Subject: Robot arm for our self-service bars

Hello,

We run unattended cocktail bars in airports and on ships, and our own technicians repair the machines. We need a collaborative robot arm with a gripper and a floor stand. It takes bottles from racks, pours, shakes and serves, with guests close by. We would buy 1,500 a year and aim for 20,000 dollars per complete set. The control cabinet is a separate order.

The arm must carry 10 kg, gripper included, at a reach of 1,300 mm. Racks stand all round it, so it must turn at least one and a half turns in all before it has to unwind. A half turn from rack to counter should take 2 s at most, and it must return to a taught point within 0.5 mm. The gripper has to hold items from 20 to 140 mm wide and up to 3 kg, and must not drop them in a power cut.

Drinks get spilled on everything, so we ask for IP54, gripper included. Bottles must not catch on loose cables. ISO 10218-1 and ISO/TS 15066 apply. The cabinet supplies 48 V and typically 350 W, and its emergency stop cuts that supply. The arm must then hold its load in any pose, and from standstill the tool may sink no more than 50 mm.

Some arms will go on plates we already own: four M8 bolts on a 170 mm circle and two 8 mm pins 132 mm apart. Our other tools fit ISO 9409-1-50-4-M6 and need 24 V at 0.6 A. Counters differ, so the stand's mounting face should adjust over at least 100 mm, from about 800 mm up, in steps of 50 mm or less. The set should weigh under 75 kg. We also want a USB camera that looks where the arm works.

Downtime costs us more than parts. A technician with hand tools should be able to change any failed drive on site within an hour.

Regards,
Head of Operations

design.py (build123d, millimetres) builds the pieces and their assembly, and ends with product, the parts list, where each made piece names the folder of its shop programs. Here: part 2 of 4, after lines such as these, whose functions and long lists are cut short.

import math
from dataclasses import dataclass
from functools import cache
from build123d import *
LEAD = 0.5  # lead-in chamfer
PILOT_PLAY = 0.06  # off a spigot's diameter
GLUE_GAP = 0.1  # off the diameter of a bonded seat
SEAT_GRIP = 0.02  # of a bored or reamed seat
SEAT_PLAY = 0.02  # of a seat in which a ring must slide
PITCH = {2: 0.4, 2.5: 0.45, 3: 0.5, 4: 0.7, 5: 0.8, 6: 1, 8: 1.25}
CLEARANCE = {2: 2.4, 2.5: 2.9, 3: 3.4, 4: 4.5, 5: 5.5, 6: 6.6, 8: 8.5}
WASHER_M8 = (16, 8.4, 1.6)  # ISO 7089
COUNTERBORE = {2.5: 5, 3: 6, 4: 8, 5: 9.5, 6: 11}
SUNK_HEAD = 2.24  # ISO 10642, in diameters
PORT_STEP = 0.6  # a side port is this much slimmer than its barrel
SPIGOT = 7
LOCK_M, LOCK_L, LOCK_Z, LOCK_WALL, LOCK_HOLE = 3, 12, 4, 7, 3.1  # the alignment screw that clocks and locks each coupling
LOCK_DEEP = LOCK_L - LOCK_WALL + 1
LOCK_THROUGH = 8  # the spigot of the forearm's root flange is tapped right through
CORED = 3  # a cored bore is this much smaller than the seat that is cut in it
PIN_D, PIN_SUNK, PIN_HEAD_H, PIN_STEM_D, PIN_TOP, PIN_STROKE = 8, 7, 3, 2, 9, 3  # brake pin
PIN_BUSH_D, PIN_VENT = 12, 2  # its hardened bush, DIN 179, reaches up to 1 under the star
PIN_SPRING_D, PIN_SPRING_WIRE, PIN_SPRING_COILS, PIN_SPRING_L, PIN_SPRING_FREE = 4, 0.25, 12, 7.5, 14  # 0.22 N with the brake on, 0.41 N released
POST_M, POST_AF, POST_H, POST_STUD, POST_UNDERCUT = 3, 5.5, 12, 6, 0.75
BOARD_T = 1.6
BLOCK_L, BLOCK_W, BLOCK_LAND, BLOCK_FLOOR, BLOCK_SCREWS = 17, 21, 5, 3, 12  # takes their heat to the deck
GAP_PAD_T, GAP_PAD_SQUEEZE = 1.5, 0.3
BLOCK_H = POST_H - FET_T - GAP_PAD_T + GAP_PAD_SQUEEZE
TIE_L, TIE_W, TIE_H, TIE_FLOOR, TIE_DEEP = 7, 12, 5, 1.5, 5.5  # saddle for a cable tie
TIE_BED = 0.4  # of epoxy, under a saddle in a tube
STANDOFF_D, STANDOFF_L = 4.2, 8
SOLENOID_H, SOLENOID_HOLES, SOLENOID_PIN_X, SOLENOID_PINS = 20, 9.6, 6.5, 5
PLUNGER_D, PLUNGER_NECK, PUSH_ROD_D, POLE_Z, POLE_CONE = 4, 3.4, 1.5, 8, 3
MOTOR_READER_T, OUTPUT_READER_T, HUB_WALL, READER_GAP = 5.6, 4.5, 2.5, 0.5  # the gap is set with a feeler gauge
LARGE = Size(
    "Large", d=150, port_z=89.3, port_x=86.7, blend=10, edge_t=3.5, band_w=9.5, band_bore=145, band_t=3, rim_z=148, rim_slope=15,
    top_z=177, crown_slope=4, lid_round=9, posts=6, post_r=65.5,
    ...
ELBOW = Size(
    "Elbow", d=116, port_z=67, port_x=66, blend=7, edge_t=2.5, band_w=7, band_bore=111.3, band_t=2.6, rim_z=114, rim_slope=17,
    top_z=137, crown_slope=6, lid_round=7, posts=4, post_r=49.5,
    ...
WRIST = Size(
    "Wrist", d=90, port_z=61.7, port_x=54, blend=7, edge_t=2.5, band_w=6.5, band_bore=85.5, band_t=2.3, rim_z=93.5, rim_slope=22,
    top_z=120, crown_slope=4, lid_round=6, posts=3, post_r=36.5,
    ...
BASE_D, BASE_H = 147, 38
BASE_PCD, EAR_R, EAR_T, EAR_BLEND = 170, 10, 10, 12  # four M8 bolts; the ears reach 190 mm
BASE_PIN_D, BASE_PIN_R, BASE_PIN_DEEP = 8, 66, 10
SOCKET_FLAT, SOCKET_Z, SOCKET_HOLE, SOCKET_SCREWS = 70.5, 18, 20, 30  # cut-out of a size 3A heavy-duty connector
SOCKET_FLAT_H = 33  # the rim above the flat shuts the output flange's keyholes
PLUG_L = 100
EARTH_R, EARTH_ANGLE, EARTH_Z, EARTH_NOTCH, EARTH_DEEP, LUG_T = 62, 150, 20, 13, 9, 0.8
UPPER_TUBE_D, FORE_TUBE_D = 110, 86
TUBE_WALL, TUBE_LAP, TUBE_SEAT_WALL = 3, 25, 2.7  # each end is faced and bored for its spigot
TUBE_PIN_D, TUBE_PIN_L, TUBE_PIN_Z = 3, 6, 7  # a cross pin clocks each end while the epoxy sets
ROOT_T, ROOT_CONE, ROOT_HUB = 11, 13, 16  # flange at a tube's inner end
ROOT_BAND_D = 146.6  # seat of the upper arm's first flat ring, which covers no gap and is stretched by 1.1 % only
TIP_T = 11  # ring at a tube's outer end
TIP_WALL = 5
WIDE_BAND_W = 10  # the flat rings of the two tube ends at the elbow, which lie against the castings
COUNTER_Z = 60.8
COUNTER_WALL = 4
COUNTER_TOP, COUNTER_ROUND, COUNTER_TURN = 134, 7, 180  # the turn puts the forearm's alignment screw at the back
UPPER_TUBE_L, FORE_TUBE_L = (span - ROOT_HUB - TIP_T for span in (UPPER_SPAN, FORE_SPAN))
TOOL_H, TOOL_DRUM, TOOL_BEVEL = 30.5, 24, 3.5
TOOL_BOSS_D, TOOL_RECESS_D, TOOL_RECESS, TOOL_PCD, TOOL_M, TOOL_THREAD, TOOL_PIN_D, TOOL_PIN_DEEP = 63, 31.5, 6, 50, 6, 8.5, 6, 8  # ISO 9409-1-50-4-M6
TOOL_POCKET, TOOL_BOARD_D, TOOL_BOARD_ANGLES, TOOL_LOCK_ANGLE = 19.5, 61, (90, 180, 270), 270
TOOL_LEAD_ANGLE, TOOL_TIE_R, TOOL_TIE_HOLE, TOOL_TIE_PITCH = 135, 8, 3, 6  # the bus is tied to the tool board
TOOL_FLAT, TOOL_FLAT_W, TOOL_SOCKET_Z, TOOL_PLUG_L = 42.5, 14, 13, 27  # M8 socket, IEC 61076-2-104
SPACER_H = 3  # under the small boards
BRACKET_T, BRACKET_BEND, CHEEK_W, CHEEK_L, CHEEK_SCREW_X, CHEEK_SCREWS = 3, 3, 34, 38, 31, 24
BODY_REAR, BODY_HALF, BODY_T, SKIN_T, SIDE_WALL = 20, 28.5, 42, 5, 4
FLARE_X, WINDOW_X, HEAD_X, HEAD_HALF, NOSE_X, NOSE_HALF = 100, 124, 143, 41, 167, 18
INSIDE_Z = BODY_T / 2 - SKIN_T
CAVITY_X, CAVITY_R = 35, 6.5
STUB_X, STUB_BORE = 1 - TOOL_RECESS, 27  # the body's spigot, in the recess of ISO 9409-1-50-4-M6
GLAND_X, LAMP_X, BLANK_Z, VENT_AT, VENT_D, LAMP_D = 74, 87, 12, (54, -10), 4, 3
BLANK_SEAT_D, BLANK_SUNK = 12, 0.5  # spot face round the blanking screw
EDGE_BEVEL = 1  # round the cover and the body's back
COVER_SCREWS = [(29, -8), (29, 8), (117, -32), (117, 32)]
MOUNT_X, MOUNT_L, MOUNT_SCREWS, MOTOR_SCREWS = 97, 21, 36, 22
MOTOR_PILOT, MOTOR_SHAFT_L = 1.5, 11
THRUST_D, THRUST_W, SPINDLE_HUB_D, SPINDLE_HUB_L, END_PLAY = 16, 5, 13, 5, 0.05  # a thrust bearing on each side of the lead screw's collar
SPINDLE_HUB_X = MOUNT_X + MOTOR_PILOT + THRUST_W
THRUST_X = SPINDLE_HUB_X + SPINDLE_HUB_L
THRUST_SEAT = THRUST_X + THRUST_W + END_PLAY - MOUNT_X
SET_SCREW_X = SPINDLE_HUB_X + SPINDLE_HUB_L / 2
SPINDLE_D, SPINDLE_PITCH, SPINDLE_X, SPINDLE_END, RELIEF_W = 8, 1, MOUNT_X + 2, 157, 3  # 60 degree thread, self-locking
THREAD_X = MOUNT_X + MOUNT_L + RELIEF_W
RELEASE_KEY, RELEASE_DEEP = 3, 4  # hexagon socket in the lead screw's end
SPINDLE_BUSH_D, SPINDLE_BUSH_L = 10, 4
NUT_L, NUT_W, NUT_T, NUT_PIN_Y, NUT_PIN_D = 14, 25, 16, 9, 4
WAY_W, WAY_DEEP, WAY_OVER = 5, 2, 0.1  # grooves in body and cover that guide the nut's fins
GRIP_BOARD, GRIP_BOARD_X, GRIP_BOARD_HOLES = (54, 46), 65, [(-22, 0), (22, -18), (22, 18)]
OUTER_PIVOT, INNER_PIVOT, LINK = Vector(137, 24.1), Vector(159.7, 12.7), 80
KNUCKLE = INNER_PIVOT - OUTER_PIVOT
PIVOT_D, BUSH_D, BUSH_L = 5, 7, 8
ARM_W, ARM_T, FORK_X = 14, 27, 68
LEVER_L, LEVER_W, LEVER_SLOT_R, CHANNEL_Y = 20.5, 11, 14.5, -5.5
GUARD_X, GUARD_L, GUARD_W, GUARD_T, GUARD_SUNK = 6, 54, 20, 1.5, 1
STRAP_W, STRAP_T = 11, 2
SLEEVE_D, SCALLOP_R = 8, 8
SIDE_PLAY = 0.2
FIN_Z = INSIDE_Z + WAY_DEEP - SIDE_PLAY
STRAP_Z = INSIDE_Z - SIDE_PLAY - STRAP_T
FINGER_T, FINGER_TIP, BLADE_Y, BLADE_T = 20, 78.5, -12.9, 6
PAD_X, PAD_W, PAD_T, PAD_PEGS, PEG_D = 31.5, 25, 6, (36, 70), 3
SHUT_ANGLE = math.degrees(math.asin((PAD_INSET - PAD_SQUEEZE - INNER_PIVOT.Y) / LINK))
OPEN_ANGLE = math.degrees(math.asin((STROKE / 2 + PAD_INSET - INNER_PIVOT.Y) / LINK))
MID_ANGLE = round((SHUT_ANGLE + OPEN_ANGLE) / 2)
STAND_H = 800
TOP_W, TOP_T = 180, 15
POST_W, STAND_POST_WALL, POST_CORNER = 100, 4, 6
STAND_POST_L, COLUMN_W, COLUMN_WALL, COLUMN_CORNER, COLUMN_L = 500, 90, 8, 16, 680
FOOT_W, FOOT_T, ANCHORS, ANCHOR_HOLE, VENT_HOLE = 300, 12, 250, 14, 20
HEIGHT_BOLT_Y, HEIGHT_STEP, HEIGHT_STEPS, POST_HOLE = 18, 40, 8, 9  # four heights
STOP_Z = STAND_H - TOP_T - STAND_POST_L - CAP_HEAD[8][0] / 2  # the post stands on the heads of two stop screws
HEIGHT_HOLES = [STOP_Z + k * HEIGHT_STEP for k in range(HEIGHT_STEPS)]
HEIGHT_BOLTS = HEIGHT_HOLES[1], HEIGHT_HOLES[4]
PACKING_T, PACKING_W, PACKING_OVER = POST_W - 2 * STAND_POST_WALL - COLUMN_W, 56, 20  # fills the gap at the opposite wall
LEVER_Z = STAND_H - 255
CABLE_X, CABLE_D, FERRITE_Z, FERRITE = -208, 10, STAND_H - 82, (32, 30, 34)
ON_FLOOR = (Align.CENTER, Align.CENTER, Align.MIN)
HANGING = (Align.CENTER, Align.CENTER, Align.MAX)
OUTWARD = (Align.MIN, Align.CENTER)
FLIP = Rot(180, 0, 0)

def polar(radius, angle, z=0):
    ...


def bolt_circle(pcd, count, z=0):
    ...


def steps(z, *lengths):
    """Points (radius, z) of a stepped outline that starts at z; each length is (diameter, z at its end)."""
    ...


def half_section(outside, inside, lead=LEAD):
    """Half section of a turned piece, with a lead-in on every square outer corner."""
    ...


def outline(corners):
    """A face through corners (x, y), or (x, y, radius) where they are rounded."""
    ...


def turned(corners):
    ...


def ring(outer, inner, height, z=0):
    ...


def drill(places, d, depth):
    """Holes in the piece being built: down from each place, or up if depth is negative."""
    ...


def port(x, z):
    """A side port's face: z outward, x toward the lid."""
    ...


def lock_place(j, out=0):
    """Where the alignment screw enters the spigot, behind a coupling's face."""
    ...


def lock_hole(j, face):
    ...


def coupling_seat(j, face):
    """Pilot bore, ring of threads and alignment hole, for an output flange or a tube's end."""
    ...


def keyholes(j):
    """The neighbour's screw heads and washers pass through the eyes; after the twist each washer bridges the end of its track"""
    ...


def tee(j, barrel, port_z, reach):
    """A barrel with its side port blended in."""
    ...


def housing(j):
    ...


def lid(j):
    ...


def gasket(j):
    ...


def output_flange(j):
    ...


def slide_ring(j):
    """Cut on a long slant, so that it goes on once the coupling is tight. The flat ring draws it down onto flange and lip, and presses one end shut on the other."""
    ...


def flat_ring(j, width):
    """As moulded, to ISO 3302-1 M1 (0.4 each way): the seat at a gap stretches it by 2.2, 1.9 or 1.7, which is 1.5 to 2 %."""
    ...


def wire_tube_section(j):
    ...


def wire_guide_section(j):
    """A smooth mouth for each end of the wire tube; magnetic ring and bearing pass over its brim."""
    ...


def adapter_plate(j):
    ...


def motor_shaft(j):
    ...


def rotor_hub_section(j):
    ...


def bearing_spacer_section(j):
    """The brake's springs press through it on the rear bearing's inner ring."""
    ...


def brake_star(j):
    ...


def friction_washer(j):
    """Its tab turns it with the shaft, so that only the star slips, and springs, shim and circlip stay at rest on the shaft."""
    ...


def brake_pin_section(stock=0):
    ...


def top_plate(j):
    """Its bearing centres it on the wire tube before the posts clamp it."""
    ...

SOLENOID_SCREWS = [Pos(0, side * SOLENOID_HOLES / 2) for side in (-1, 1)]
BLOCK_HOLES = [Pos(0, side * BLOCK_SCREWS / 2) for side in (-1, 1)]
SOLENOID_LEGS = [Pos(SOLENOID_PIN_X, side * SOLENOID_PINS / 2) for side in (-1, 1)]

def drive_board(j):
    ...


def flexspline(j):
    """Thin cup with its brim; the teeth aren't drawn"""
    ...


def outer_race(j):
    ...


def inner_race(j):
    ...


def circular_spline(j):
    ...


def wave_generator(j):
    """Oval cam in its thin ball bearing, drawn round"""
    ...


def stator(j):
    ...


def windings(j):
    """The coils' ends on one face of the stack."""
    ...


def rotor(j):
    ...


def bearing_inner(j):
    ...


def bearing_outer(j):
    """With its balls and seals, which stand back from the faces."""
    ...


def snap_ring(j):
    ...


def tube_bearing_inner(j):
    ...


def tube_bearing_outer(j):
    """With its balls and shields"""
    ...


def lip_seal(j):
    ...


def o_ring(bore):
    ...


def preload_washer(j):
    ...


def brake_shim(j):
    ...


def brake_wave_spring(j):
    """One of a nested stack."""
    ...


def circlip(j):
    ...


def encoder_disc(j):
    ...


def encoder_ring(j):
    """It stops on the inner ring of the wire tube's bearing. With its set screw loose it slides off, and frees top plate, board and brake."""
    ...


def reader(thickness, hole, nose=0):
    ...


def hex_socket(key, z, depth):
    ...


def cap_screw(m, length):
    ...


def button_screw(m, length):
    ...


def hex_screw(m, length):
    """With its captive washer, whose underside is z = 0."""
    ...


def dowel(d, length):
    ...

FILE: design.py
def hex_post(height):
    with BuildPart() as piece:
        Cylinder(0.59 * POST_AF, height, align=ON_FLOOR)
        chamfer(piece.edges().filter_by(GeomType.CIRCLE), 0.08 * POST_AF)
        with BuildSketch():
            RegularPolygon(POST_AF / 2, 6, major_radius=False, rotation=30)
        extrude(amount=height, mode=Mode.INTERSECT)
        drill([(0, 0, height)], POST_M, POST_STUD)
        Cylinder(POST_M / 2 - 0.65 * PITCH[POST_M], POST_UNDERCUT, align=HANGING)
        with Locations((0, 0, -POST_UNDERCUT)):
            Cylinder(POST_M / 2, POST_STUD - POST_UNDERCUT, align=HANGING)
        chamfer(piece.edges().group_by(Axis.Z)[0], 0.6 * PITCH[POST_M])
    return piece.part


# ================================================================ base, tubes, counterpart, tool flange
BASE_BOLTS = bolt_circle(BASE_PCD, 4)
BASE_PINS = bolt_circle(2 * BASE_PIN_R, 2)
BASE_FACE = Pos(0, 0, BASE_H) * Rot(0, 0, -LARGE.lock_angle)
SOCKET_FACE = Plane((-SOCKET_FLAT, 0, SOCKET_Z), (0, 0, 1), (-1, 0, 0)).location
EARTH_SEAT = Rot(0, 0, EARTH_ANGLE) * Pos(EARTH_R, 0, EARTH_Z)
SOCKET_EARS = [Pos(0, side * SOCKET_SCREWS / 2) for side in (-1, 1)]


def base_footprint():
    with BuildSketch() as plan:
        Circle(BASE_D / 2)
        with PolarLocations(BASE_PCD / 4, 4, 45):
            SlotCenterToCenter(BASE_PCD / 2, 2 * EAR_R)
        fillet([v for v in plan.vertices() if abs(math.hypot(v.X, v.Y) - BASE_D / 2) < 0.01 and abs(v.Y) > 1], EAR_BLEND)
    return plan.sketch


def earth_notch():
    with BuildSketch() as notch:
        with PolarLocations(EARTH_R - 5, 1, EARTH_ANGLE):
            SlotCenterToCenter(10, EARTH_NOTCH)
    return notch.sketch


@cache
def make_base():
    with BuildPart() as piece:
        extrude(base_footprint(), amount=EAR_T)
        Cylinder(BASE_D / 2, BASE_H, align=ON_FLOOR)
        Cylinder(LARGE.pilot_d / 2, BASE_H, align=ON_FLOOR, mode=Mode.SUBTRACT)
        chamfer(piece.edges().group_by(Axis.Z)[-1], LEAD)
        with Locations((-SOCKET_FLAT, 0)):
            Box(10, BASE_D / 2, SOCKET_FLAT_H, align=(Align.MAX, Align.CENTER, Align.MIN), mode=Mode.SUBTRACT)
        drill(bolt_circle(LARGE.ring_pcd, LARGE.ring_n, BASE_H), LARGE.ring_m, LARGE.ring_deep)
        lock_hole(LARGE, BASE_FACE)
        drill(BASE_BOLTS, CLEARANCE[8], -EAR_T)
        drill(BASE_PINS, BASE_PIN_D + 0.02, -BASE_PIN_DEEP)
        drill([SOCKET_FACE], SOCKET_HOLE, 20)
        drill([SOCKET_FACE * at for at in SOCKET_EARS], 3, 6)
        extrude(Pos(0, 0, EARTH_Z) * earth_notch(), amount=BASE_H, mode=Mode.SUBTRACT)
        drill([EARTH_SEAT], 4, EARTH_DEEP)
    return piece.part


def tube_spigot(tube_d):
    return tube_d - 2 * TUBE_SEAT_WALL - GLUE_GAP


def tube_pin(tube_d, z, turn=0):
    """A cross pin's outer end, flush with the tube."""
    return Rot(0, 0, 180 + turn) * port(tube_d / 2, z)


def end_ring_holes(j, tube_d, shoulder, lock_deep=LOCK_DEEP):
    drill([lock_place(j)], LOCK_M, lock_deep)
    drill([tube_pin(tube_d, shoulder + TUBE_PIN_Z)], TUBE_PIN_D - SEAT_GRIP, 2 * TUBE_PIN_L)


def root_flange_section(j, tube_d):
    lap = ROOT_HUB + TUBE_LAP
    band_seat = (j.band_d, WIDE_BAND_W) if j is ELBOW else (ROOT_BAND_D, j.band_w)
    outside = steps(-SPIGOT, (j.pilot_d - PILOT_PLAY, 0), band_seat, (j.d - PORT_STEP, ROOT_T))
    outside += [(tube_d / 2 + 2, ROOT_CONE), (tube_d / 2, ROOT_HUB), *steps(ROOT_HUB, (tube_spigot(tube_d), lap))]
    return half_section(outside, steps(-SPIGOT, (tube_d - 4 * TUBE_WALL, lap)))


def tip_ring_section(j, tube_d):
    lap = TIP_T + TUBE_LAP
    return half_section(steps(-SPIGOT, (j.pilot_d - PILOT_PLAY, 0), (j.d - PORT_STEP, TIP_T), (tube_spigot(tube_d), lap)),
                        steps(-SPIGOT, (j.pilot_d - 2 * TIP_WALL, TIP_T + 3), (j.ring_pcd - 6, lap)))


def tip_band(j):
    """Start and width of the flat ring's seat."""
    return (0, WIDE_BAND_W) if j is ELBOW else (j.flange_t + (j.gap - j.band_w) / 2, j.band_w)


def spanner_groove(j):
    """Diameter, start and width of the room for the screws' heads and a spanner."""
    return j.neck_d, j.flange_t, j.gap


def tip_ring_grooves(j):
    return [(j.band_d, *tip_band(j)), spanner_groove(j)]


def keyholed_end(j, tube_d, section, grooves, shoulder, lock_deep=LOCK_DEEP):
    with BuildPart() as piece:
        add(turned(section))
        for d, z, width in grooves:
            add(ring(j.d, d, width, z), mode=Mode.SUBTRACT)
        keyholes(j)
        end_ring_holes(j, tube_d, shoulder, lock_deep)
    return piece.part


def tip_ring(j, tube_d):
    return keyholed_end(j, tube_d, tip_ring_section(j, tube_d), tip_ring_grooves(j), TIP_T)


def tube_pins(tube_d, length, turn):
    return [tube_pin(tube_d, TUBE_PIN_Z, turn), tube_pin(tube_d, length - TUBE_PIN_Z)]


def tube_section(tube_d, length):
    seat, deep = tube_d - 2 * TUBE_SEAT_WALL, TUBE_LAP + 1
    return half_section(steps(0, (tube_d, length)), steps(0, (seat, deep), (tube_d - 2 * TUBE_WALL, length - deep), (seat, length)), 0)


def tube(tube_d, length, turn=0):
    with BuildPart() as piece:
        add(turned(tube_section(tube_d, length)))
        drill(tube_pins(tube_d, length, turn), TUBE_PIN_D, TUBE_PIN_L)
    return piece.part


@cache
def make_upper_tube():
    return tube(UPPER_TUBE_D, UPPER_TUBE_L)


@cache
def make_forearm_tube():
    return tube(FORE_TUBE_D, FORE_TUBE_L, COUNTER_TURN)


@cache
def make_upper_root_flange():
    """Its screws stand in open counterbores."""
    j = LARGE
    with BuildPart() as piece:
        add(turned(root_flange_section(j, UPPER_TUBE_D)))
        screws = bolt_circle(j.ring_pcd, j.ring_n, j.flange_t)
        drill(screws, CLEARANCE[j.ring_m], j.flange_t)
        drill(screws, COUNTERBORE[j.ring_m], j.flange_t - ROOT_HUB)
        end_ring_holes(j, UPPER_TUBE_D, ROOT_HUB)
    return piece.part


@cache
def make_upper_tip_ring():
    return tip_ring(ELBOW, UPPER_TUBE_D)


@cache
def make_forearm_root_flange():
    """Its face is plain, and its screws lie under the flat ring."""
    return keyholed_end(ELBOW, FORE_TUBE_D, root_flange_section(ELBOW, FORE_TUBE_D), [spanner_groove(ELBOW)], ROOT_HUB, LOCK_THROUGH)


@cache
def make_wide_flat_ring():
    return flat_ring(ELBOW, WIDE_BAND_W)


@cache
def make_forearm_tip_ring():
    return tip_ring(WRIST, FORE_TUBE_D)


COUNTER_FACE = port(ELBOW.port_x, COUNTER_Z) * Rot(0, 0, COUNTER_TURN)


def counterpart_skin(beyond=0):
    return tee(ELBOW, [(0, -40), (ELBOW.r, -40), (ELBOW.r, COUNTER_TOP, COUNTER_ROUND), (0, COUNTER_TOP + 2)], COUNTER_Z, ELBOW.port_x + beyond)


def counterpart_room():
    j = ELBOW
    neck, wide = (j.pilot_d - CORED) / 2, j.r - COUNTER_WALL
    with BuildPart() as room:
        add(turned([(0, -10), (neck, -10), (neck, j.land), (wide, j.land + 2, 3), (wide, COUNTER_TOP - 4, 3), (0, COUNTER_TOP - 2)]))
        add(port(j.port_x, COUNTER_Z) * turned([(0, -j.port_x), (neck, -j.port_x), (neck, 10), (0, 10)]))
        add(port(j.port_x, COUNTER_Z + 3) * turned([(0, -j.port_x), (wide - 5, -j.port_x), (wide - 5, -j.land, 3), (0, -j.land)]))
    return room.part


@cache
def make_elbow_counterpart():
    with BuildPart() as piece:
        add(counterpart_skin())
        split(bisect_by=Plane.XY, keep=Keep.TOP)
        add(counterpart_room(), mode=Mode.SUBTRACT)
        coupling_seat(ELBOW, FLIP)
        coupling_seat(ELBOW, COUNTER_FACE)
    return piece.part


TOOL_FACE = Rot(0, 0, TOOL_LOCK_ANGLE) * FLIP
TOOL_SOCKET_FACE = port(TOOL_FLAT, TOOL_SOCKET_Z)
TOOL_PIN = (TOOL_PCD / 2, 0, TOOL_H)
TOOL_BOARD_HOLES = [polar(TOOL_PCD / 2, angle) for angle in TOOL_BOARD_ANGLES]
TOOL_TIES = {side: Rot(0, 0, side * TOOL_LEAD_ANGLE) * Pos(TOOL_TIE_R, 0) for side in (1, -1)}


def tool_flange_section():
    r = WRIST.r
    outside = [(r, 0), (r, TOOL_DRUM - TOOL_BEVEL), (r - TOOL_BEVEL, TOOL_DRUM), *steps(TOOL_DRUM, (TOOL_BOSS_D, TOOL_H))]
    return half_section(outside, steps(0, (WRIST.pilot_d, TOOL_POCKET), (0, TOOL_H - TOOL_RECESS), (TOOL_RECESS_D, TOOL_H)))


@cache
def make_tool_flange():
    with BuildPart() as piece:
        add(turned(tool_flange_section()))
        drill(bolt_circle(WRIST.ring_pcd, WRIST.ring_n), WRIST.ring_m, -WRIST.ring_deep)
        lock_hole(WRIST, TOOL_FACE)
        drill([at + (0, 0, TOOL_POCKET) for at in TOOL_BOARD_HOLES], 2.5, -5)
        drill(bolt_circle(TOOL_PCD, 4, TOOL_H), TOOL_M, TOOL_THREAD)
        drill([TOOL_PIN], TOOL_PIN_D - 0.2, TOOL_PIN_DEEP)
        drill([TOOL_PIN], TOOL_PIN_D, TOOL_PIN_DEEP - 0.6)
        with Locations(TOOL_SOCKET_FACE):
            Box(TOOL_FLAT_W, WRIST.d, 10, align=ON_FLOOR, mode=Mode.SUBTRACT)
        drill([TOOL_SOCKET_FACE], 8, 12)
    return piece.part


@cache
def make_tool_board():
    with BuildPart() as piece:
        Cylinder(TOOL_BOARD_D / 2, BOARD_T, align=ON_FLOOR)
        drill(TOOL_BOARD_HOLES, 2.7, -BOARD_T)
        drill([at * Pos(0, side * TOOL_TIE_PITCH / 2) for at in TOOL_TIES.values() for side in (-1, 1)], TOOL_TIE_HOLE, -BOARD_T)
    return piece.part


# ================================================================ pieces that all joints share
@cache
def make_brake_pin():
    return turned(brake_pin_section())


@cache
def make_brake_pin_bush():
    return turned(half_section(steps(-PIN_SUNK, (PIN_BUSH_D, PIN_HEAD_H)), steps(-PIN_SUNK, (PIN_D, PIN_HEAD_H)), 0.3))


def heat_block_section():
    half, channel = BLOCK_L / 2, BLOCK_L / 2 - BLOCK_LAND
    right = [(half, 0), (half, BLOCK_H), (channel, BLOCK_H), (channel, BLOCK_FLOOR)]
    return right + [(-x, z) for x, z in right[::-1]]


@cache
def make_heat_block():
    """Its channel clears the pins of the motor's socket."""
    with BuildPart() as piece:
        with BuildSketch(Plane.XZ):
            add(outline(heat_block_section()))
        extrude(amount=BLOCK_W / 2, both=True)
        drill(BLOCK_HOLES, CLEARANCE[3], -BLOCK_FLOOR)
    return piece.part


@cache
def make_gap_pad():
    with BuildPart() as piece:
        Box(BLOCK_LAND, BLOCK_W, GAP_PAD_T, align=ON_FLOOR)
    return piece.part


@cache
def make_tie_mount():
    """The wires lie along x, and the tie goes through under them."""
    with BuildPart() as piece:
        with BuildSketch():
            RectangleRounded(TIE_L, TIE_W, 1)
        extrude(amount=TIE_H)
        with Locations((0, 0, TIE_FLOOR)):
            Box(3, TIE_W, TIE_H - TIE_FLOOR - 1, align=ON_FLOOR, mode=Mode.SUBTRACT)
        with Locations((0, 0, TIE_H)):
            CounterBoreHole(CLEARANCE[3] / 2, COUNTERBORE[3] / 2, TIE_H - TIE_FLOOR)
    return piece.part


@cache
def make_bonded_tie_mount():
    """Drawn with its bed of epoxy."""
    with BuildPart() as piece:
        add(make_tie_mount())
        with BuildSketch(Plane.YZ):
            with BuildLine():
                sole = Line((-TIE_W / 2, 0), (TIE_W / 2, 0))
                ThreePointArc(sole @ 0, (0, -TIE_BED), sole @ 1)
            make_face()
        extrude(amount=TIE_L / 2, both=True)
    return piece.part


@cache
def make_clinch_standoff():
    return ring(STANDOFF_D, 3, STANDOFF_L)


@cache
def make_brake_pin_spring():
    return ring(PIN_SPRING_D, PIN_SPRING_D - 2 * PIN_SPRING_WIRE, PIN_SPRING_L)


def pole_cone():
    return [(PUSH_ROD_D / 2, POLE_Z - POLE_CONE), (PLUNGER_D / 2 - 0.2, POLE_Z)]


@cache
def make_solenoid_frame():
    with BuildPart() as piece:
        with BuildSketch(Plane.XZ):
            add(outline([(-6.3, 0), (4.7, 0), (4.7, 3), (-5.3, 3), (-5.3, SOLENOID_H - 1), (4.7, SOLENOID_H - 1), (4.7, SOLENOID_H), (-6.3, SOLENOID_H)]))
        extrude(amount=6.5, both=True)
        add(turned([(0, 0), (PLUNGER_D / 2, 0), (PLUNGER_D / 2, POLE_Z), *pole_cone()[::-1], (0, POLE_Z - POLE_CONE)]))  # the fixed core
        drill([(0, 0, POLE_Z)], PUSH_ROD_D + 0.1, POLE_Z)
        drill([(0, 0, SOLENOID_H)], PLUNGER_NECK + 0.1, 1)
        drill(SOLENOID_SCREWS, 2, -3)
    return piece.part


@cache
def make_solenoid_coil():
    with BuildPart() as piece:
        with BuildSketch(Plane.XY.offset(3)):
            RectangleRounded(9.4, 11, 3)
        extrude(amount=SOLENOID_H - 4)
        with BuildSketch(Plane.XY.offset(3)):
            Rectangle(SOLENOID_PIN_X + 1, SOLENOID_PINS + 2, align=OUTWARD)
        extrude(amount=2)
        with Locations(*[Pos(0, 0, 3) * at for at in SOLENOID_LEGS]):
            Cylinder(0.45, 5.5, align=HANGING)  # solder pins
        drill([(0, 0, SOLENOID_H)], 4.1, SOLENOID_H)
    return piece.part

@cache
def make_solenoid_plunger():
    """Drawn switched on: it holds the brake pin down, clear of the star."""
    tip = PIN_TOP - POST_H - BOARD_T
    return turned([(0, tip), (PUSH_ROD_D / 2, tip), *pole_cone(), *steps(POLE_Z, (PLUNGER_D, SOLENOID_H - 1 - PIN_STROKE), (PLUNGER_NECK, SOLENOID_H + 1)), (0, SOLENOID_H + 1)])


@cache
def make_motor_encoder_reader():
    return reader(MOTOR_READER_T, 2)


@cache
def make_output_encoder_reader():
    return reader(OUTPUT_READER_T, CLEARANCE[2], HUB_WALL - READER_GAP)


# ================================================================ gripper
ALONG_X = Plane.YZ.location
MOUNT_HOLES = [(MOUNT_X + MOUNT_L / 2, side * MOUNT_SCREWS / 2) for side in (-1, 1)]
MOTOR_HOLES = [Pos(0, side * MOTOR_SCREWS / 2) for side in (-1, 1)]


def flank(x, z, side=1, out=0):
    """A place on one of the gripper's narrow sides, with z outward."""
    return Plane((x, side * (BODY_HALF + out), z), (1, 0, 0), (0, side, 0)).location


def cheek_screws(out=0):
    return [flank(CHEEK_SCREW_X, level * CHEEK_SCREWS / 2, side, out) for side in (1, -1) for level in (1, -1)]


def gripper_plan():
    half = [(BODY_REAR, BODY_HALF, 3), (FLARE_X, BODY_HALF, 30), (WINDOW_X - 3, HEAD_HALF, 20), (HEAD_X, HEAD_HALF, 20), (NOSE_X, NOSE_HALF, 12)]
    return outline([(x, -y, r) for x, y, r in half] + half[::-1])


def nut_x(angle):
    """Where the lead nut stands when the links stand at that angle."""
    return OUTER_PIVOT.X + (OUTER_PIVOT.Y - NUT_PIN_Y) * math.tan(math.radians(angle - MID_ANGLE))


def guide_way():
    """Its ends stop the nut."""
    shut, wide = nut_x(SHUT_ANGLE), nut_x(OPEN_ANGLE)
    with BuildSketch() as groove:
        with Locations(((shut + wide) / 2, 0)):
            RectangleRounded(wide - shut + NUT_L + 2 * WAY_OVER, WAY_W, 1.6)
    return groove.sketch


def nut_fin():
    with BuildSketch() as fin:
        RectangleRounded(NUT_L, WAY_W - PILOT_PLAY, 1.6)
    return fin.sketch


def countersink(places, m):
    with Locations(*places):
        CounterSinkHole(CLEARANCE[m] / 2, SUNK_HEAD * m / 2, SKIN_T, 90)


@cache
def make_gripper_bracket():
    inner, outer, bend = BODY_HALF, BODY_HALF + BRACKET_T, BRACKET_BEND
    with BuildPart() as piece:
        with BuildSketch():
            add(outline([(0, -outer, bend + BRACKET_T), (CHEEK_L, -outer), (CHEEK_L, -inner), (BRACKET_T, -inner, bend), (BRACKET_T, inner, bend),
                         (CHEEK_L, inner), (CHEEK_L, outer), (0, outer, bend + BRACKET_T)]))
        extrude(amount=CHEEK_W / 2, both=True)
        with BuildSketch(Plane.YZ):
            Circle(TOOL_BOSS_D / 2)
            Rectangle(2 * (inner - bend - 2), TOOL_BOSS_D + 2, mode=Mode.INTERSECT)
        extrude(amount=BRACKET_T)
        drill([ALONG_X * Pos(at) for at in bolt_circle(TOOL_PCD, 4)], CLEARANCE[TOOL_M], -BRACKET_T)  # ISO 9409-1-50-4-M6
        drill([ALONG_X * Pos(0, -TOOL_PCD / 2)], TOOL_PIN_D + 0.2, -BRACKET_T)
        drill([ALONG_X], TOOL_RECESS_D + 1, -BRACKET_T)
        drill(cheek_screws(), CLEARANCE[4], -BRACKET_T)
    return piece.part


def gripper_cavity():
    wall = BODY_HALF - SIDE_WALL
    half = [(CAVITY_X, wall, CAVITY_R), (WINDOW_X, wall), (WINDOW_X, HEAD_HALF + 10), (NOSE_X + 10, HEAD_HALF + 10)]
    return outline([(c[0], -c[1], *c[2:]) for c in half] + half[::-1])


@cache
def make_gripper_body():
    with BuildPart() as piece:
        extrude(Pos(0, 0, -BODY_T / 2) * gripper_plan(), amount=BODY_T - SKIN_T)
        chamfer(piece.edges().group_by(Axis.Z)[0], EDGE_BEVEL)
        extrude(Pos(0, 0, -INSIDE_Z) * gripper_cavity(), amount=BODY_T, mode=Mode.SUBTRACT)
        extrude(Pos(0, 0, -INSIDE_Z) * guide_way(), amount=-WAY_DEEP, mode=Mode.SUBTRACT)
        r = (TOOL_RECESS_D - PILOT_PLAY) / 2
        add(ALONG_X * turned([(STUB_BORE / 2, STUB_X), (r - LEAD, STUB_X), (r, STUB_X + LEAD), (r, BODY_REAR), (STUB_BORE / 2, BODY_REAR)]))
        drill([(p.X, side * p.Y, -INSIDE_Z) for p in (OUTER_PIVOT, INNER_PIVOT) for side in (-1, 1)], PIVOT_D - SEAT_GRIP, SKIN_T)
        drill([(x, y, INSIDE_Z) for x, y in COVER_SCREWS], 4, 8)
        drill([(GRIP_BOARD_X + x, y, -INSIDE_Z) for x, y in GRIP_BOARD_HOLES], 2.5, SKIN_T)
        countersink([Pos(x, y, -BODY_T / 2) * FLIP for x, y in MOUNT_HOLES], 4)
        drill(cheek_screws(), 4, 9)
        for at, d in (((GLAND_X, 0), 8), ((GLAND_X, BLANK_Z), 4), ((LAMP_X, 0), LAMP_D), (VENT_AT, VENT_D)):
            drill([flank(*at)], d, SIDE_WALL)
        drill([flank(GLAND_X, BLANK_Z)], BLANK_SEAT_D, BLANK_SUNK)
    return piece.part


@cache
def make_gripper_cover():
    with BuildPart() as piece:
        extrude(gripper_plan(), amount=SKIN_T)
        chamfer(piece.edges().group_by(Axis.Z)[-1], EDGE_BEVEL)
        extrude(guide_way(), amount=WAY_DEEP, mode=Mode.SUBTRACT)
        drill([(p.X, side * p.Y) for p in (OUTER_PIVOT, INNER_PIVOT) for side in (-1, 1)], PIVOT_D + 0.03, -SKIN_T)
        countersink([(x, y, SKIN_T) for x, y in COVER_SCREWS + MOUNT_HOLES], 4)
    return piece.part


@cache
def make_motor_mount():
    """About the lead screw, with z from the motor's face toward the fingers."""
    with BuildPart() as piece:
        Box(2 * (BODY_HALF - SIDE_WALL - SIDE_PLAY), 2 * INSIDE_Z, MOUNT_L, align=ON_FLOOR)
        drill([(0, 0)], THRUST_D + SEAT_PLAY, -THRUST_SEAT)
        drill([(0, 0)], SPINDLE_BUSH_D, -MOUNT_L)
        with Locations(*[Pos(0, 0, MOUNT_L) * at for at in MOTOR_HOLES]):
            CounterBoreHole(CLEARANCE[2.5] / 2, COUNTERBORE[2.5] / 2, 3)
        drill([Plane((y, side * INSIDE_Z, MOUNT_L / 2), z_dir=(0, side, 0)).location for _, y in MOUNT_HOLES for side in (-1, 1)], 4, 8)
    return piece.part


def lead_screw_section():
    journal, hub, end = (x - SPINDLE_X for x in (SPINDLE_HUB_X, THRUST_X, SPINDLE_END))
    return half_section(steps(0, (SPINDLE_D, journal), (SPINDLE_HUB_D, hub), (SPINDLE_D, end)), steps(0, (4.02, hub + 0.5), (0, end)), 0.3)


@cache
def make_lead_screw():
    """Without power, a hex key in its end, between the fingers, winds the gripper open."""
    with BuildPart() as piece:
        add(turned(lead_screw_section()))
        add(ring(SPINDLE_D + 1, SPINDLE_D - 2, RELIEF_W, THREAD_X - RELIEF_W - SPINDLE_X), mode=Mode.SUBTRACT)  # thread relief
        drill([port(SPINDLE_HUB_D / 2, SET_SCREW_X - SPINDLE_X)], 3, SPINDLE_HUB_D / 2)
        drill([(0, 0, SPINDLE_END - SPINDLE_X)], RELEASE_KEY + 0.1, RELEASE_DEEP + 1.5)
        hex_socket(RELEASE_KEY + 0.05, SPINDLE_END - SPINDLE_X, RELEASE_DEEP)
    return piece.part


@cache
def make_lead_nut():
    with BuildPart() as piece:
        Box(NUT_L, NUT_W, NUT_T)
        extrude(nut_fin(), amount=FIN_Z, both=True)
        drill([ALONG_X * Pos(0, 0, NUT_L / 2)], SPINDLE_D, NUT_L)
        drill([(0, side * NUT_PIN_Y, NUT_T / 2) for side in (-1, 1)], NUT_PIN_D - SEAT_GRIP, NUT_T)
    return piece.part


def guard_face(play=0):
    half, end = GUARD_W / 2 - play, GUARD_X + GUARD_L - play
    with BuildSketch() as face:
        add(outline([(GUARD_X + GUARD_W / 2, -half), (end, -half, 3.2), (end, half, 3.2), (GUARD_X + GUARD_W / 2, half)]))
        with Locations((GUARD_X + GUARD_W / 2, 0)):
            Circle(half)
    return face.sketch


def outer_link_plan():
    with BuildSketch() as plan:
        with Locations((LINK / 2, 0)):
            SlotCenterToCenter(LINK, ARM_W)
        with PolarLocations(0, 1, -90 - MID_ANGLE):
            Rectangle(LEVER_L, LEVER_W, align=OUTWARD)
        fillet([v for v in plan.vertices() if v.Y < -0.1 and math.hypot(v.X, v.Y) < ARM_W * 0.6], 5.5)
        with Locations(KNUCKLE.rotate(Axis.Z, -SHUT_ANGLE) + (0, SLEEVE_D / 2 + 0.5 - SCALLOP_R)):
            Circle(SCALLOP_R, mode=Mode.SUBTRACT)  # clears the inner pivot when shut
    return plan.sketch


@cache
def make_outer_link():
    """Its forked lever takes a pin of the lead nut."""
    with BuildPart() as piece:
        extrude(outer_link_plan(), amount=ARM_T / 2, both=True)
        with BuildSketch():
            with PolarLocations(LEVER_SLOT_R + 5, 1, -90 - MID_ANGLE):
                SlotCenterToCenter(10, NUT_PIN_D + 0.1)
        extrude(amount=ARM_T, both=True, mode=Mode.SUBTRACT)
        with Locations((0, CHANNEL_Y, 0)):
            Box(3 * LINK, LINK, NUT_T + 2 * SIDE_PLAY, align=(Align.CENTER, Align.MAX, Align.CENTER), mode=Mode.SUBTRACT)
        with BuildSketch(Plane.XZ):
            with Locations((FORK_X, 0)):
                RectangleRounded(LINK, FINGER_T + 2 * SIDE_PLAY, 3.2, align=OUTWARD)
        extrude(amount=ARM_W, both=True, mode=Mode.SUBTRACT)
        extrude(Plane.XZ.offset(-ARM_W / 2) * guard_face(), amount=GUARD_SUNK, mode=Mode.SUBTRACT)
        drill([(0, 0, ARM_T / 2)], BUSH_D, ARM_T)
        drill([(LINK, 0, ARM_T / 2)], PIVOT_D - SEAT_GRIP, ARM_T)
    return piece.part


@cache
def make_link_guard():
    with BuildPart() as piece:
        extrude(guard_face(SIDE_PLAY), amount=GUARD_T)
    return piece.part


@cache
def make_inner_link():
    with BuildPart() as piece:
        with BuildSketch():
            with Locations((LINK / 2, 0)):
                SlotCenterToCenter(LINK, STRAP_W)
        extrude(amount=STRAP_T)
        drill([(0, 0)], PIVOT_D + 0.07, -STRAP_T)
        drill([(LINK, 0)], PIVOT_D - SEAT_GRIP, -STRAP_T)
    return piece.part


def finger_plan():
    heel, back = KNUCKLE.Y - STRAP_W / 2, BLADE_Y + BLADE_T
    return outline([(-6.5, -4, 5), (19, heel, 6), (26, heel, 3), (30, BLADE_Y, 3.2), (FINGER_TIP, BLADE_Y), (FINGER_TIP, back), (28, back, 8), (-6.5, 9.5, 6)])


@cache
def make_finger():
    with BuildPart() as piece:
        extrude(finger_plan(), amount=FINGER_T / 2, both=True)
        fillet(piece.edges().filter_by(Axis.Y).group_by(Axis.X)[-1], FINGER_T / 2 - 0.5)
        drill([(0, 0, FINGER_T / 2), KNUCKLE + (0, 0, FINGER_T / 2)], BUSH_D, FINGER_T)
        drill([Pos(x, BLADE_Y) * Rot(90, 0, 0) for x in PAD_PEGS], PEG_D, BLADE_T)
    return piece.part


@cache
def make_finger_pad():
    """Its back lies on z = 0, and two pegs go into the finger."""
    centre = FINGER_TIP - FINGER_T / 2
    with BuildPart() as piece:
        with BuildSketch():
            with Locations((PAD_X, 0)):
                Rectangle(centre - PAD_X, PAD_W, align=OUTWARD)
            with Locations((centre, 0)):
                Circle(PAD_W / 2)
        extrude(amount=PAD_T)
        fillet(piece.edges().group_by(Axis.Z)[-1], 1)
        with Locations(*[(x, 0) for x in PAD_PEGS]):
            Cylinder(PEG_D / 2, BLADE_T - 0.5, align=HANGING)
    return piece.part


@cache
def make_gripper_board():
    with BuildPart() as piece:
        with BuildSketch():
            RectangleRounded(*GRIP_BOARD, 4)
        extrude(amount=BOARD_T)
        drill(GRIP_BOARD_HOLES, 2.7, -BOARD_T)
    return piece.part


@cache
def make_gripper_motor():
    """Encoder, motor, planetary head, flange and pilot"""
    with BuildPart() as piece:
        add(turned([(0, -50), *steps(-50, (21, -22), (22, -5), (28, 0), (THRUST_D - PILOT_PLAY, MOTOR_PILOT)), (0, MOTOR_PILOT)]))
        drill([(0, 0, MOTOR_PILOT)], 4.05, 8)
        drill(MOTOR_HOLES, 2.5, 5)
    return piece.part


@cache
def make_gripper_motor_shaft():
    with BuildPart() as piece:
        add(Pos(0, 0, -6.5) * dowel(4, 6.5 + MOTOR_SHAFT_L))
        with Locations((1.5, 0, 4)):
            Box(1, 4, 10, align=(Align.MIN, Align.CENTER, Align.MIN), mode=Mode.SUBTRACT)  # flat for the set screw
    return piece.part


@cache
def make_thrust_bearing_washer():
    return ring(THRUST_D, SPINDLE_D + 0.2, THRUST_W / 2)


@cache
def make_thrust_bearing_runner():
    return ring(THRUST_D - 0.2, SPINDLE_D + SEAT_PLAY, THRUST_W / 2)


@cache
def make_link_bush():
    return ring(BUSH_D + 0.02, PIVOT_D + 0.04, BUSH_L)


@cache
def make_lead_screw_bush():
    return ring(SPINDLE_BUSH_D + 0.02, SPINDLE_D + 0.06, SPINDLE_BUSH_L)


@cache
def make_pivot_washer():
    return ring(STRAP_W - 1, PIVOT_D + 0.1, INSIDE_Z - ARM_T / 2 - 0.1)


@cache
def make_knuckle_spacer():
    return ring(STRAP_W - 1, PIVOT_D + 0.1, STRAP_Z - FINGER_T / 2 - 0.1)


@cache
def make_link_spacer():
    return ring(SLEEVE_D, PIVOT_D + 0.1, 2 * STRAP_Z)


@cache
def make_board_spacer():
    return ring(5, 2.7, SPACER_H)


# ================================================================ connectors, webcam, stand
@cache
def make_base_socket():
    """Bulkhead housing with its locking lever."""
    with BuildPart() as piece:
        with BuildSketch():
            RectangleRounded(28, SOCKET_SCREWS + 10, 5)
        extrude(amount=3)
        with BuildSketch():
            RectangleRounded(25, 23, 3)
        extrude(amount=24)
        Cylinder(SOCKET_HOLE / 2 - 1, 10, align=HANGING)
        with BuildSketch(Plane.XZ):
            add(outline([(12, 10), (16, 12), (19, 26), (19, 44), (16.5, 44), (16.5, 27), (12, 17)]))
        extrude(amount=9, both=True)
        drill(SOCKET_EARS, CLEARANCE[3], -3)
        drill([(0, 0, 24)], 18, 12)
    return piece.part


@cache
def make_base_plug():
    """Hood with the pegs for the socket's lever, and cable gland with its fluted nut."""
    with BuildPart() as piece:
        with BuildSketch(Plane.XY.offset(24)):
            RectangleRounded(26, 26, 5)
        extrude(amount=52, taper=2)
        with Locations(Pos(0, 0, 30) * Rot(90, 0, 0)):
            Cylinder(2, 30)
        with BuildSketch(Plane.XY.offset(76)):
            RegularPolygon(13.5, 6)
        extrude(amount=4)
        add(turned([(0, 80), (10, 80), (10, 82), (12, 82), (12, PLUG_L, 6), (0, PLUG_L)]))
        drill(bolt_circle(26, 6, 82), 4, -11)
        with Locations((0, 0, 24)):
            Cylinder(9, 12, align=HANGING)
    return piece.part


@cache
def make_ferrite():
    with BuildPart() as piece:
        Box(*FERRITE)
        fillet(piece.edges(), 2.5)
        Hole(CABLE_D / 2)
        with GridLocations(FERRITE[0], 0, 2, 1):  # seam between its two shells
            Box(1.2, 0.6, FERRITE[2], mode=Mode.SUBTRACT)
    return piece.part


@cache
def make_tool_socket():
    with BuildPart() as piece:
        with BuildSketch():
            RegularPolygon(5, 6, major_radius=False, rotation=30)
        extrude(amount=2.5)
        Cylinder(4, 16)
    return piece.part


@cache
def make_tool_plug():
    return turned([(4, 3), (5, 3), (5, 11), (4.5, 11), (4.5, 19), (3, TOOL_PLUG_L), (0, TOOL_PLUG_L), (0, 8), (4, 8)])


@cache
def make_lead_bush():
    """The moulded end of the gripper's lead."""
    return turned([(0, -SIDE_WALL), (4, -SIDE_WALL), (4, 0), (7.5, 0), (7.5, 2.5, 1.5), (4, 3), (3, 8), (0, 8)])


@cache
def make_lamp_lens():
    return turned([(0, -SIDE_WALL - 2), *steps(-SIDE_WALL - 2, (LAMP_D + SEAT_GRIP, 0)), (2, 0), (2, 1, 0.8), (0, 1)])


@cache
def make_vent_plug():
    """The membrane in its head lets air through, but no water."""
    shank_r = (VENT_D + SEAT_GRIP) / 2
    return turned([(1, -SIDE_WALL), (shank_r, -SIDE_WALL), (shank_r, 0), (3.5, 0), (3.5, 1.5, 0.5), (0, 1.5), (0, 1), (1, 1)])


@cache
def make_webcam():
    """It looks along -x; its clip's folded leg lies on z = 0, and its lip stands lower on the lid's dome."""
    with BuildPart() as piece:
        with BuildSketch(Plane.YZ):
            with Locations((0, 20)):
                RectangleRounded(72, 26, 4)
        extrude(amount=12, both=True)
        with BuildSketch(Plane.XZ):
            add(outline([(-16, -1.1), (-11, -1.1), (-11, 5), (12, 5), (30, 0), (95, 0), (95, 7, 3), (40, 10), (14, 8), (-16, 8, 2)]))
        extrude(amount=19, both=True)
        with BuildSketch(Plane.YZ.offset(-12)):  # the front glass, in its bezel
            with Locations((0, 20)):
                RectangleRounded(66, 21, 2.5)
        extrude(amount=0.5, mode=Mode.SUBTRACT)
        drill([Plane((-12, 0, 20), z_dir=(-1, 0, 0)).location], 14, 1.5)
    return piece.part


@cache
def make_stand_foot():
    with BuildPart() as piece:
        with BuildSketch():
            RectangleRounded(FOOT_W, FOOT_W, 15)
            Circle(VENT_HOLE / 2, mode=Mode.SUBTRACT)
            with GridLocations(ANCHORS, ANCHORS, 2, 2):
                Circle(ANCHOR_HOLE / 2, mode=Mode.SUBTRACT)
        extrude(amount=FOOT_T)
    return piece.part


def height_places(width, levels, walls=(180, 0)):
    """In two opposite walls, which take the base's torque in their own planes."""
    return [Rot(0, 0, wall) * port(width / 2, z) * Pos(0, side * HEIGHT_BOLT_Y) for wall in walls for z in levels for side in (-1, 1)]


def square_tube(width, wall, corner, start, length, levels, hole):
    with BuildPart() as piece:
        with BuildSketch(Plane.XY.offset(start)):
            RectangleRounded(width, width, corner)
            RectangleRounded(width - 2 * wall, width - 2 * wall, corner - wall, mode=Mode.SUBTRACT)
        extrude(amount=length)
        drill(height_places(width, levels), hole, wall)
    return piece.part


@cache
def make_stand_column():
    return square_tube(COLUMN_W, COLUMN_WALL, COLUMN_CORNER, FOOT_T, COLUMN_L, HEIGHT_HOLES, 8)


@cache
def make_stand_post():
    with BuildPart() as piece:
        add(square_tube(POST_W, STAND_POST_WALL, POST_CORNER, STAND_H - TOP_T - STAND_POST_L, STAND_POST_L, HEIGHT_BOLTS, POST_HOLE))
        drill([port(POST_W / 2, LEVER_Z)], POST_HOLE, STAND_POST_WALL)
    return piece.part


@cache
def make_stand_packing():
    """x is the height above the floor; its end hangs out below the post."""
    start = STOP_Z - PACKING_OVER
    with BuildPart() as piece:
        with BuildSketch():
            with Locations((start, 0)):
                RectangleRounded(HEIGHT_BOLTS[1] + PACKING_OVER - start, PACKING_W, 5, align=OUTWARD)
            with Locations(*[(z, side * HEIGHT_BOLT_Y) for z in HEIGHT_BOLTS for side in (-1, 1)]):
                Circle(POST_HOLE / 2, mode=Mode.SUBTRACT)
        extrude(amount=PACKING_T)
    return piece.part


@cache
def make_stand_plate():
    """Its top face is z = 0."""
    with BuildPart() as piece:
        with BuildSketch():
            RectangleRounded(TOP_W, TOP_W, 3)
        extrude(amount=-TOP_T)
        drill(BASE_BOLTS, 8, TOP_T)
        drill(BASE_PINS, BASE_PIN_D - SEAT_GRIP, TOP_T)
    return piece.part


@cache
def make_clamping_lever():
    """The stud's tip is z = 0, and the handle points along -x."""
    with BuildPart() as piece:
        add(turned([(0, 0), *steps(0, (8, 16), (13, 22)), (9.5, 22), (9, 46, 3), (0, 46)]))
        with BuildSketch(Plane.XZ):
            add(outline([(0, 33), (6, 44), (2, 58, 5), (-62, 92, 3), (-64, 80, 3), (-14, 48, 12), (-7, 33)]))
        extrude(amount=6, both=True)
    return piece.part


@cache
def make_nut_m8():
    with BuildPart() as piece:
        with BuildSketch():
            RegularPolygon(6.5, 6, major_radius=False)
            Circle(4, mode=Mode.SUBTRACT)
        extrude(amount=6.8)
    return piece.part


# ================================================================ the pieces of each size of joint
@cache
def make_large_housing():
    return housing(LARGE)


@cache
def make_large_lid():
    return lid(LARGE)


@cache
def make_large_gasket():
    return gasket(LARGE)


@cache
def make_large_output_flange():
    return output_flange(LARGE)


@cache
def make_large_slide_ring():
    return slide_ring(LARGE)


@cache
def make_large_flat_ring():
    return flat_ring(LARGE, LARGE.band_w)


@cache
def make_large_wire_tube():
    return turned(wire_tube_section(LARGE))


@cache
def make_large_wire_guide():
    return turned(wire_guide_section(LARGE))


@cache
def make_large_adapter_plate():
    return adapter_plate(LARGE)


@cache
def make_large_motor_shaft():
    return motor_shaft(LARGE)


@cache
def make_large_rotor_hub():
    return turned(rotor_hub_section(LARGE))


@cache
def make_large_brake_star():
    return brake_star(LARGE)


@cache
def make_large_top_plate():
    return top_plate(LARGE)


@cache
def make_large_drive_board():
    return drive_board(LARGE)


@cache
def make_large_flexspline():
    return flexspline(LARGE)


@cache
def make_large_crossed_roller_outer_ring():
    return outer_race(LARGE)


@cache
def make_large_crossed_roller_inner_ring():
    return inner_race(LARGE)


@cache
def make_large_circular_spline():
    return circular_spline(LARGE)


@cache
def make_large_wave_generator():
    return wave_generator(LARGE)


@cache
def make_large_stator():
    return stator(LARGE)


@cache
def make_large_windings():
    return windings(LARGE)


@cache
def make_large_rotor():
    return rotor(LARGE)


@cache
def make_large_bearing_outer_ring():
    return bearing_outer(LARGE)


@cache
def make_large_bearing_inner_ring():
    return bearing_inner(LARGE)


@cache
def make_large_snap_ring():
    return snap_ring(LARGE)


@cache
def make_large_bearing_spacer():
    return turned(bearing_spacer_section(LARGE))


@cache
def make_large_tube_bearing_outer_ring():
    return tube_bearing_outer(LARGE)


@cache
def make_large_tube_bearing_inner_ring():
    return tube_bearing_inner(LARGE)


@cache
def make_large_lip_seal():
    return lip_seal(LARGE)


@cache
def make_large_flange_o_ring():
    return o_ring(LARGE.inner_o_ring)


@cache
def make_large_adapter_o_ring():
    return o_ring(LARGE.outer_o_ring)


@cache
def make_large_preload_washer():
    return preload_washer(LARGE)


@cache
def make_large_friction_washer():
    return friction_washer(LARGE)


@cache
def make_large_brake_shim():
    return brake_shim(LARGE)


@cache
def make_large_brake_wave_spring():
    return brake_wave_spring(LARGE)


@cache
def make_large_circlip():
    return circlip(LARGE)


@cache
def make_large_motor_encoder_disc():
    return encoder_disc(LARGE)


@cache
def make_large_output_encoder_ring():
    return encoder_ring(LARGE)


@cache
def make_elbow_housing():
    return housing(ELBOW)


@cache
def make_elbow_lid():
    return lid(ELBOW)


@cache
def make_elbow_gasket():
    return gasket(ELBOW)


@cache
def make_elbow_output_flange():
    return output_flange(ELBOW)


@cache
def make_elbow_slide_ring():
    return slide_ring(ELBOW)


@cache
def make_elbow_flat_ring():
    return flat_ring(ELBOW, ELBOW.band_w)


@cache
def make_elbow_wire_tube():
    return turned(wire_tube_section(ELBOW))


@cache
def make_elbow_wire_guide():
    return turned(wire_guide_section(ELBOW))


@cache
def make_elbow_adapter_plate():
    return adapter_plate(ELBOW)


@cache
def make_elbow_motor_shaft():
    return motor_shaft(ELBOW)


@cache
def make_elbow_rotor_hub():
    return turned(rotor_hub_section(ELBOW))


@cache
def make_elbow_brake_star():
    return brake_star(ELBOW)


@cache
def make_elbow_top_plate():
    return top_plate(ELBOW)


@cache
def make_elbow_drive_board():
    return drive_board(ELBOW)


@cache
def make_elbow_flexspline():
    return flexspline(ELBOW)


@cache
def make_elbow_crossed_roller_outer_ring():
    return outer_race(ELBOW)


@cache
def make_elbow_crossed_roller_inner_ring():
    return inner_race(ELBOW)


@cache
def make_elbow_circular_spline():
    return circular_spline(ELBOW)


@cache
def make_elbow_wave_generator():
    return wave_generator(ELBOW)


@cache
def make_elbow_stator():
    return stator(ELBOW)


@cache
def make_elbow_windings():
    return windings(ELBOW)


@cache
def make_elbow_rotor():
    return rotor(ELBOW)


@cache
def make_elbow_bearing_outer_ring():
    return bearing_outer(ELBOW)


@cache
def make_elbow_bearing_inner_ring():
    return bearing_inner(ELBOW)


@cache
def make_elbow_snap_ring():
    return snap_ring(ELBOW)


@cache
def make_elbow_bearing_spacer():
    return turned(bearing_spacer_section(ELBOW))


@cache
def make_elbow_tube_bearing_outer_ring():
    return tube_bearing_outer(ELBOW)


@cache
def make_elbow_tube_bearing_inner_ring():
    return tube_bearing_inner(ELBOW)


@cache
def make_elbow_lip_seal():
    return lip_seal(ELBOW)


@cache
def make_elbow_flange_o_ring():
    return o_ring(ELBOW.inner_o_ring)


@cache
def make_elbow_adapter_o_ring():
    return o_ring(ELBOW.outer_o_ring)


@cache
def make_elbow_preload_washer():
    return preload_washer(ELBOW)


@cache
def make_elbow_friction_washer():
    return friction_washer(ELBOW)


@cache
def make_elbow_brake_shim():
    return brake_shim(ELBOW)


@cache
def make_elbow_brake_wave_spring():
    return brake_wave_spring(ELBOW)


@cache
def make_elbow_circlip():
    return circlip(ELBOW)


@cache
def make_elbow_motor_encoder_disc():
    return encoder_disc(ELBOW)


@cache
def make_elbow_output_encoder_ring():
    return encoder_ring(ELBOW)


@cache
def make_wrist_housing():
    return housing(WRIST)


@cache
def make_wrist_lid():
    return lid(WRIST)


@cache
def make_wrist_gasket():
    return gasket(WRIST)


@cache
def make_wrist_output_flange():
    return output_flange(WRIST)


@cache
def make_wrist_slide_ring():
    return slide_ring(WRIST)


@cache
def make_wrist_flat_ring():
    return flat_ring(WRIST, WRIST.band_w)


@cache
def make_wrist_wire_tube():
    return turned(wire_tube_section(WRIST))


@cache
def make_wrist_wire_guide():
    return turned(wire_guide_section(WRIST))


@cache
def make_wrist_adapter_plate():
    return adapter_plate(WRIST)


@cache
def make_wrist_motor_shaft():
    return motor_shaft(WRIST)


@cache
def make_wrist_rotor_hub():
    return turned(rotor_hub_section(WRIST))


@cache
def make_wrist_brake_star():
    return brake_star(WRIST)


@cache
def make_wrist_top_plate():
    return top_plate(WRIST)


@cache
def make_wrist_drive_board():
    return drive_board(WRIST)


@cache
def make_wrist_flexspline():
    return flexspline(WRIST)


@cache
def make_wrist_crossed_roller_outer_ring():
    return outer_race(WRIST)


@cache
def make_wrist_crossed_roller_inner_ring():
    return inner_race(WRIST)


@cache
def make_wrist_circular_spline():
    return circular_spline(WRIST)


@cache
def make_wrist_wave_generator():
    return wave_generator(WRIST)


@cache
def make_wrist_stator():
    return stator(WRIST)


@cache
def make_wrist_windings():
    return windings(WRIST)


@cache
def make_wrist_rotor():
    return rotor(WRIST)


@cache
def make_wrist_bearing_outer_ring():
    return bearing_outer(WRIST)

@cache
def make_wrist_bearing_inner_ring():
    return bearing_inner(WRIST)


@cache
def make_wrist_snap_ring():
    return snap_ring(WRIST)


@cache
def make_wrist_bearing_spacer():
    return turned(bearing_spacer_section(WRIST))


@cache
def make_wrist_tube_bearing_outer_ring():
    return tube_bearing_outer(WRIST)


@cache
def make_wrist_tube_bearing_inner_ring():
    return tube_bearing_inner(WRIST)


@cache
def make_wrist_lip_seal():
    return lip_seal(WRIST)


@cache
def make_wrist_flange_o_ring():
    return o_ring(WRIST.inner_o_ring)


@cache
def make_wrist_adapter_o_ring():
    return o_ring(WRIST.outer_o_ring)


@cache
def make_wrist_preload_washer():
    return preload_washer(WRIST)


@cache
def make_wrist_friction_washer():
    return friction_washer(WRIST)


@cache
def make_wrist_brake_shim():
    return brake_shim(WRIST)


@cache
def make_wrist_brake_wave_spring():
    return brake_wave_spring(WRIST)


@cache
def make_wrist_circlip():
    return circlip(WRIST)


@cache
def make_wrist_motor_encoder_disc():
    return encoder_disc(WRIST)


@cache
def make_wrist_output_encoder_ring():
    return encoder_ring(WRIST)


# ================================================================ screws, pins and posts
@cache
def make_button_screw_m3x6():
    return button_screw(3, 6)


@cache
def make_button_screw_m4x10():
    return button_screw(4, 10)


@cache
def make_button_screw_m4x6():
    return button_screw(4, 6)


@cache
def make_cap_screw_m2_5x20():
    return cap_screw(2.5, 20)


@cache
def make_cap_screw_m2_5x8():
    return cap_screw(2.5, 8)


@cache
def make_cap_screw_m2x10():
    return cap_screw(2, 10)


@cache
def make_cap_screw_m2x4():
    return cap_screw(2, 4)


@cache
def make_cap_screw_m3x12():
    return cap_screw(3, 12)


@cache
def make_cap_screw_m3x16():
    return cap_screw(3, 16)


@cache
def make_cap_screw_m3x30():
    return cap_screw(3, 30)


@cache
def make_cap_screw_m3x8():
    return cap_screw(3, 8)


@cache
def make_cap_screw_m4x20():
    return cap_screw(4, 20)


@cache
def make_cap_screw_m4x35():
    return cap_screw(4, 35)


@cache
def make_cap_screw_m4x8():
    return cap_screw(4, 8)


@cache
def make_cap_screw_m5x30():
    return cap_screw(5, 30)


@cache
def make_cap_screw_m5x40():
    return cap_screw(5, 40)


@cache
def make_cap_screw_m6x10():
    return cap_screw(6, 10)


@cache
def make_cap_screw_m6x16():
    return cap_screw(6, 16)


@cache
def make_cap_screw_m8x12():
    return cap_screw(8, 12)


@cache
def make_cap_screw_m8x16():
    return cap_screw(8, 16)


@cache
def make_cap_screw_m8x25():
    return cap_screw(8, 25)


@cache
def make_washer_m8():
    return ring(*WASHER_M8)


@cache
def make_dowel_3x6():
    return dowel(3, 6)


@cache
def make_dowel_4x26():
    return dowel(4, 26)


@cache
def make_dowel_5x26():
    return dowel(5, 26)


@cache
def make_dowel_5x32():
    return dowel(5, 32)


@cache
def make_dowel_5x40():
    return dowel(5, 40)


@cache
def make_dowel_6x10():
    return dowel(6, 10)


@cache
def make_dowel_8x20():
    return dowel(8, 20)


@cache
def make_hex_post_m3x12():
    return hex_post(12)


@cache
def make_hex_post_m3x14():
    return hex_post(14)


@cache
def make_hex_post_m3x28():
    return hex_post(28)


@cache
def make_hex_screw_m4x12():
    return hex_screw(4, 12)


@cache
def make_hex_screw_m6x16():
    return hex_screw(6, 16)
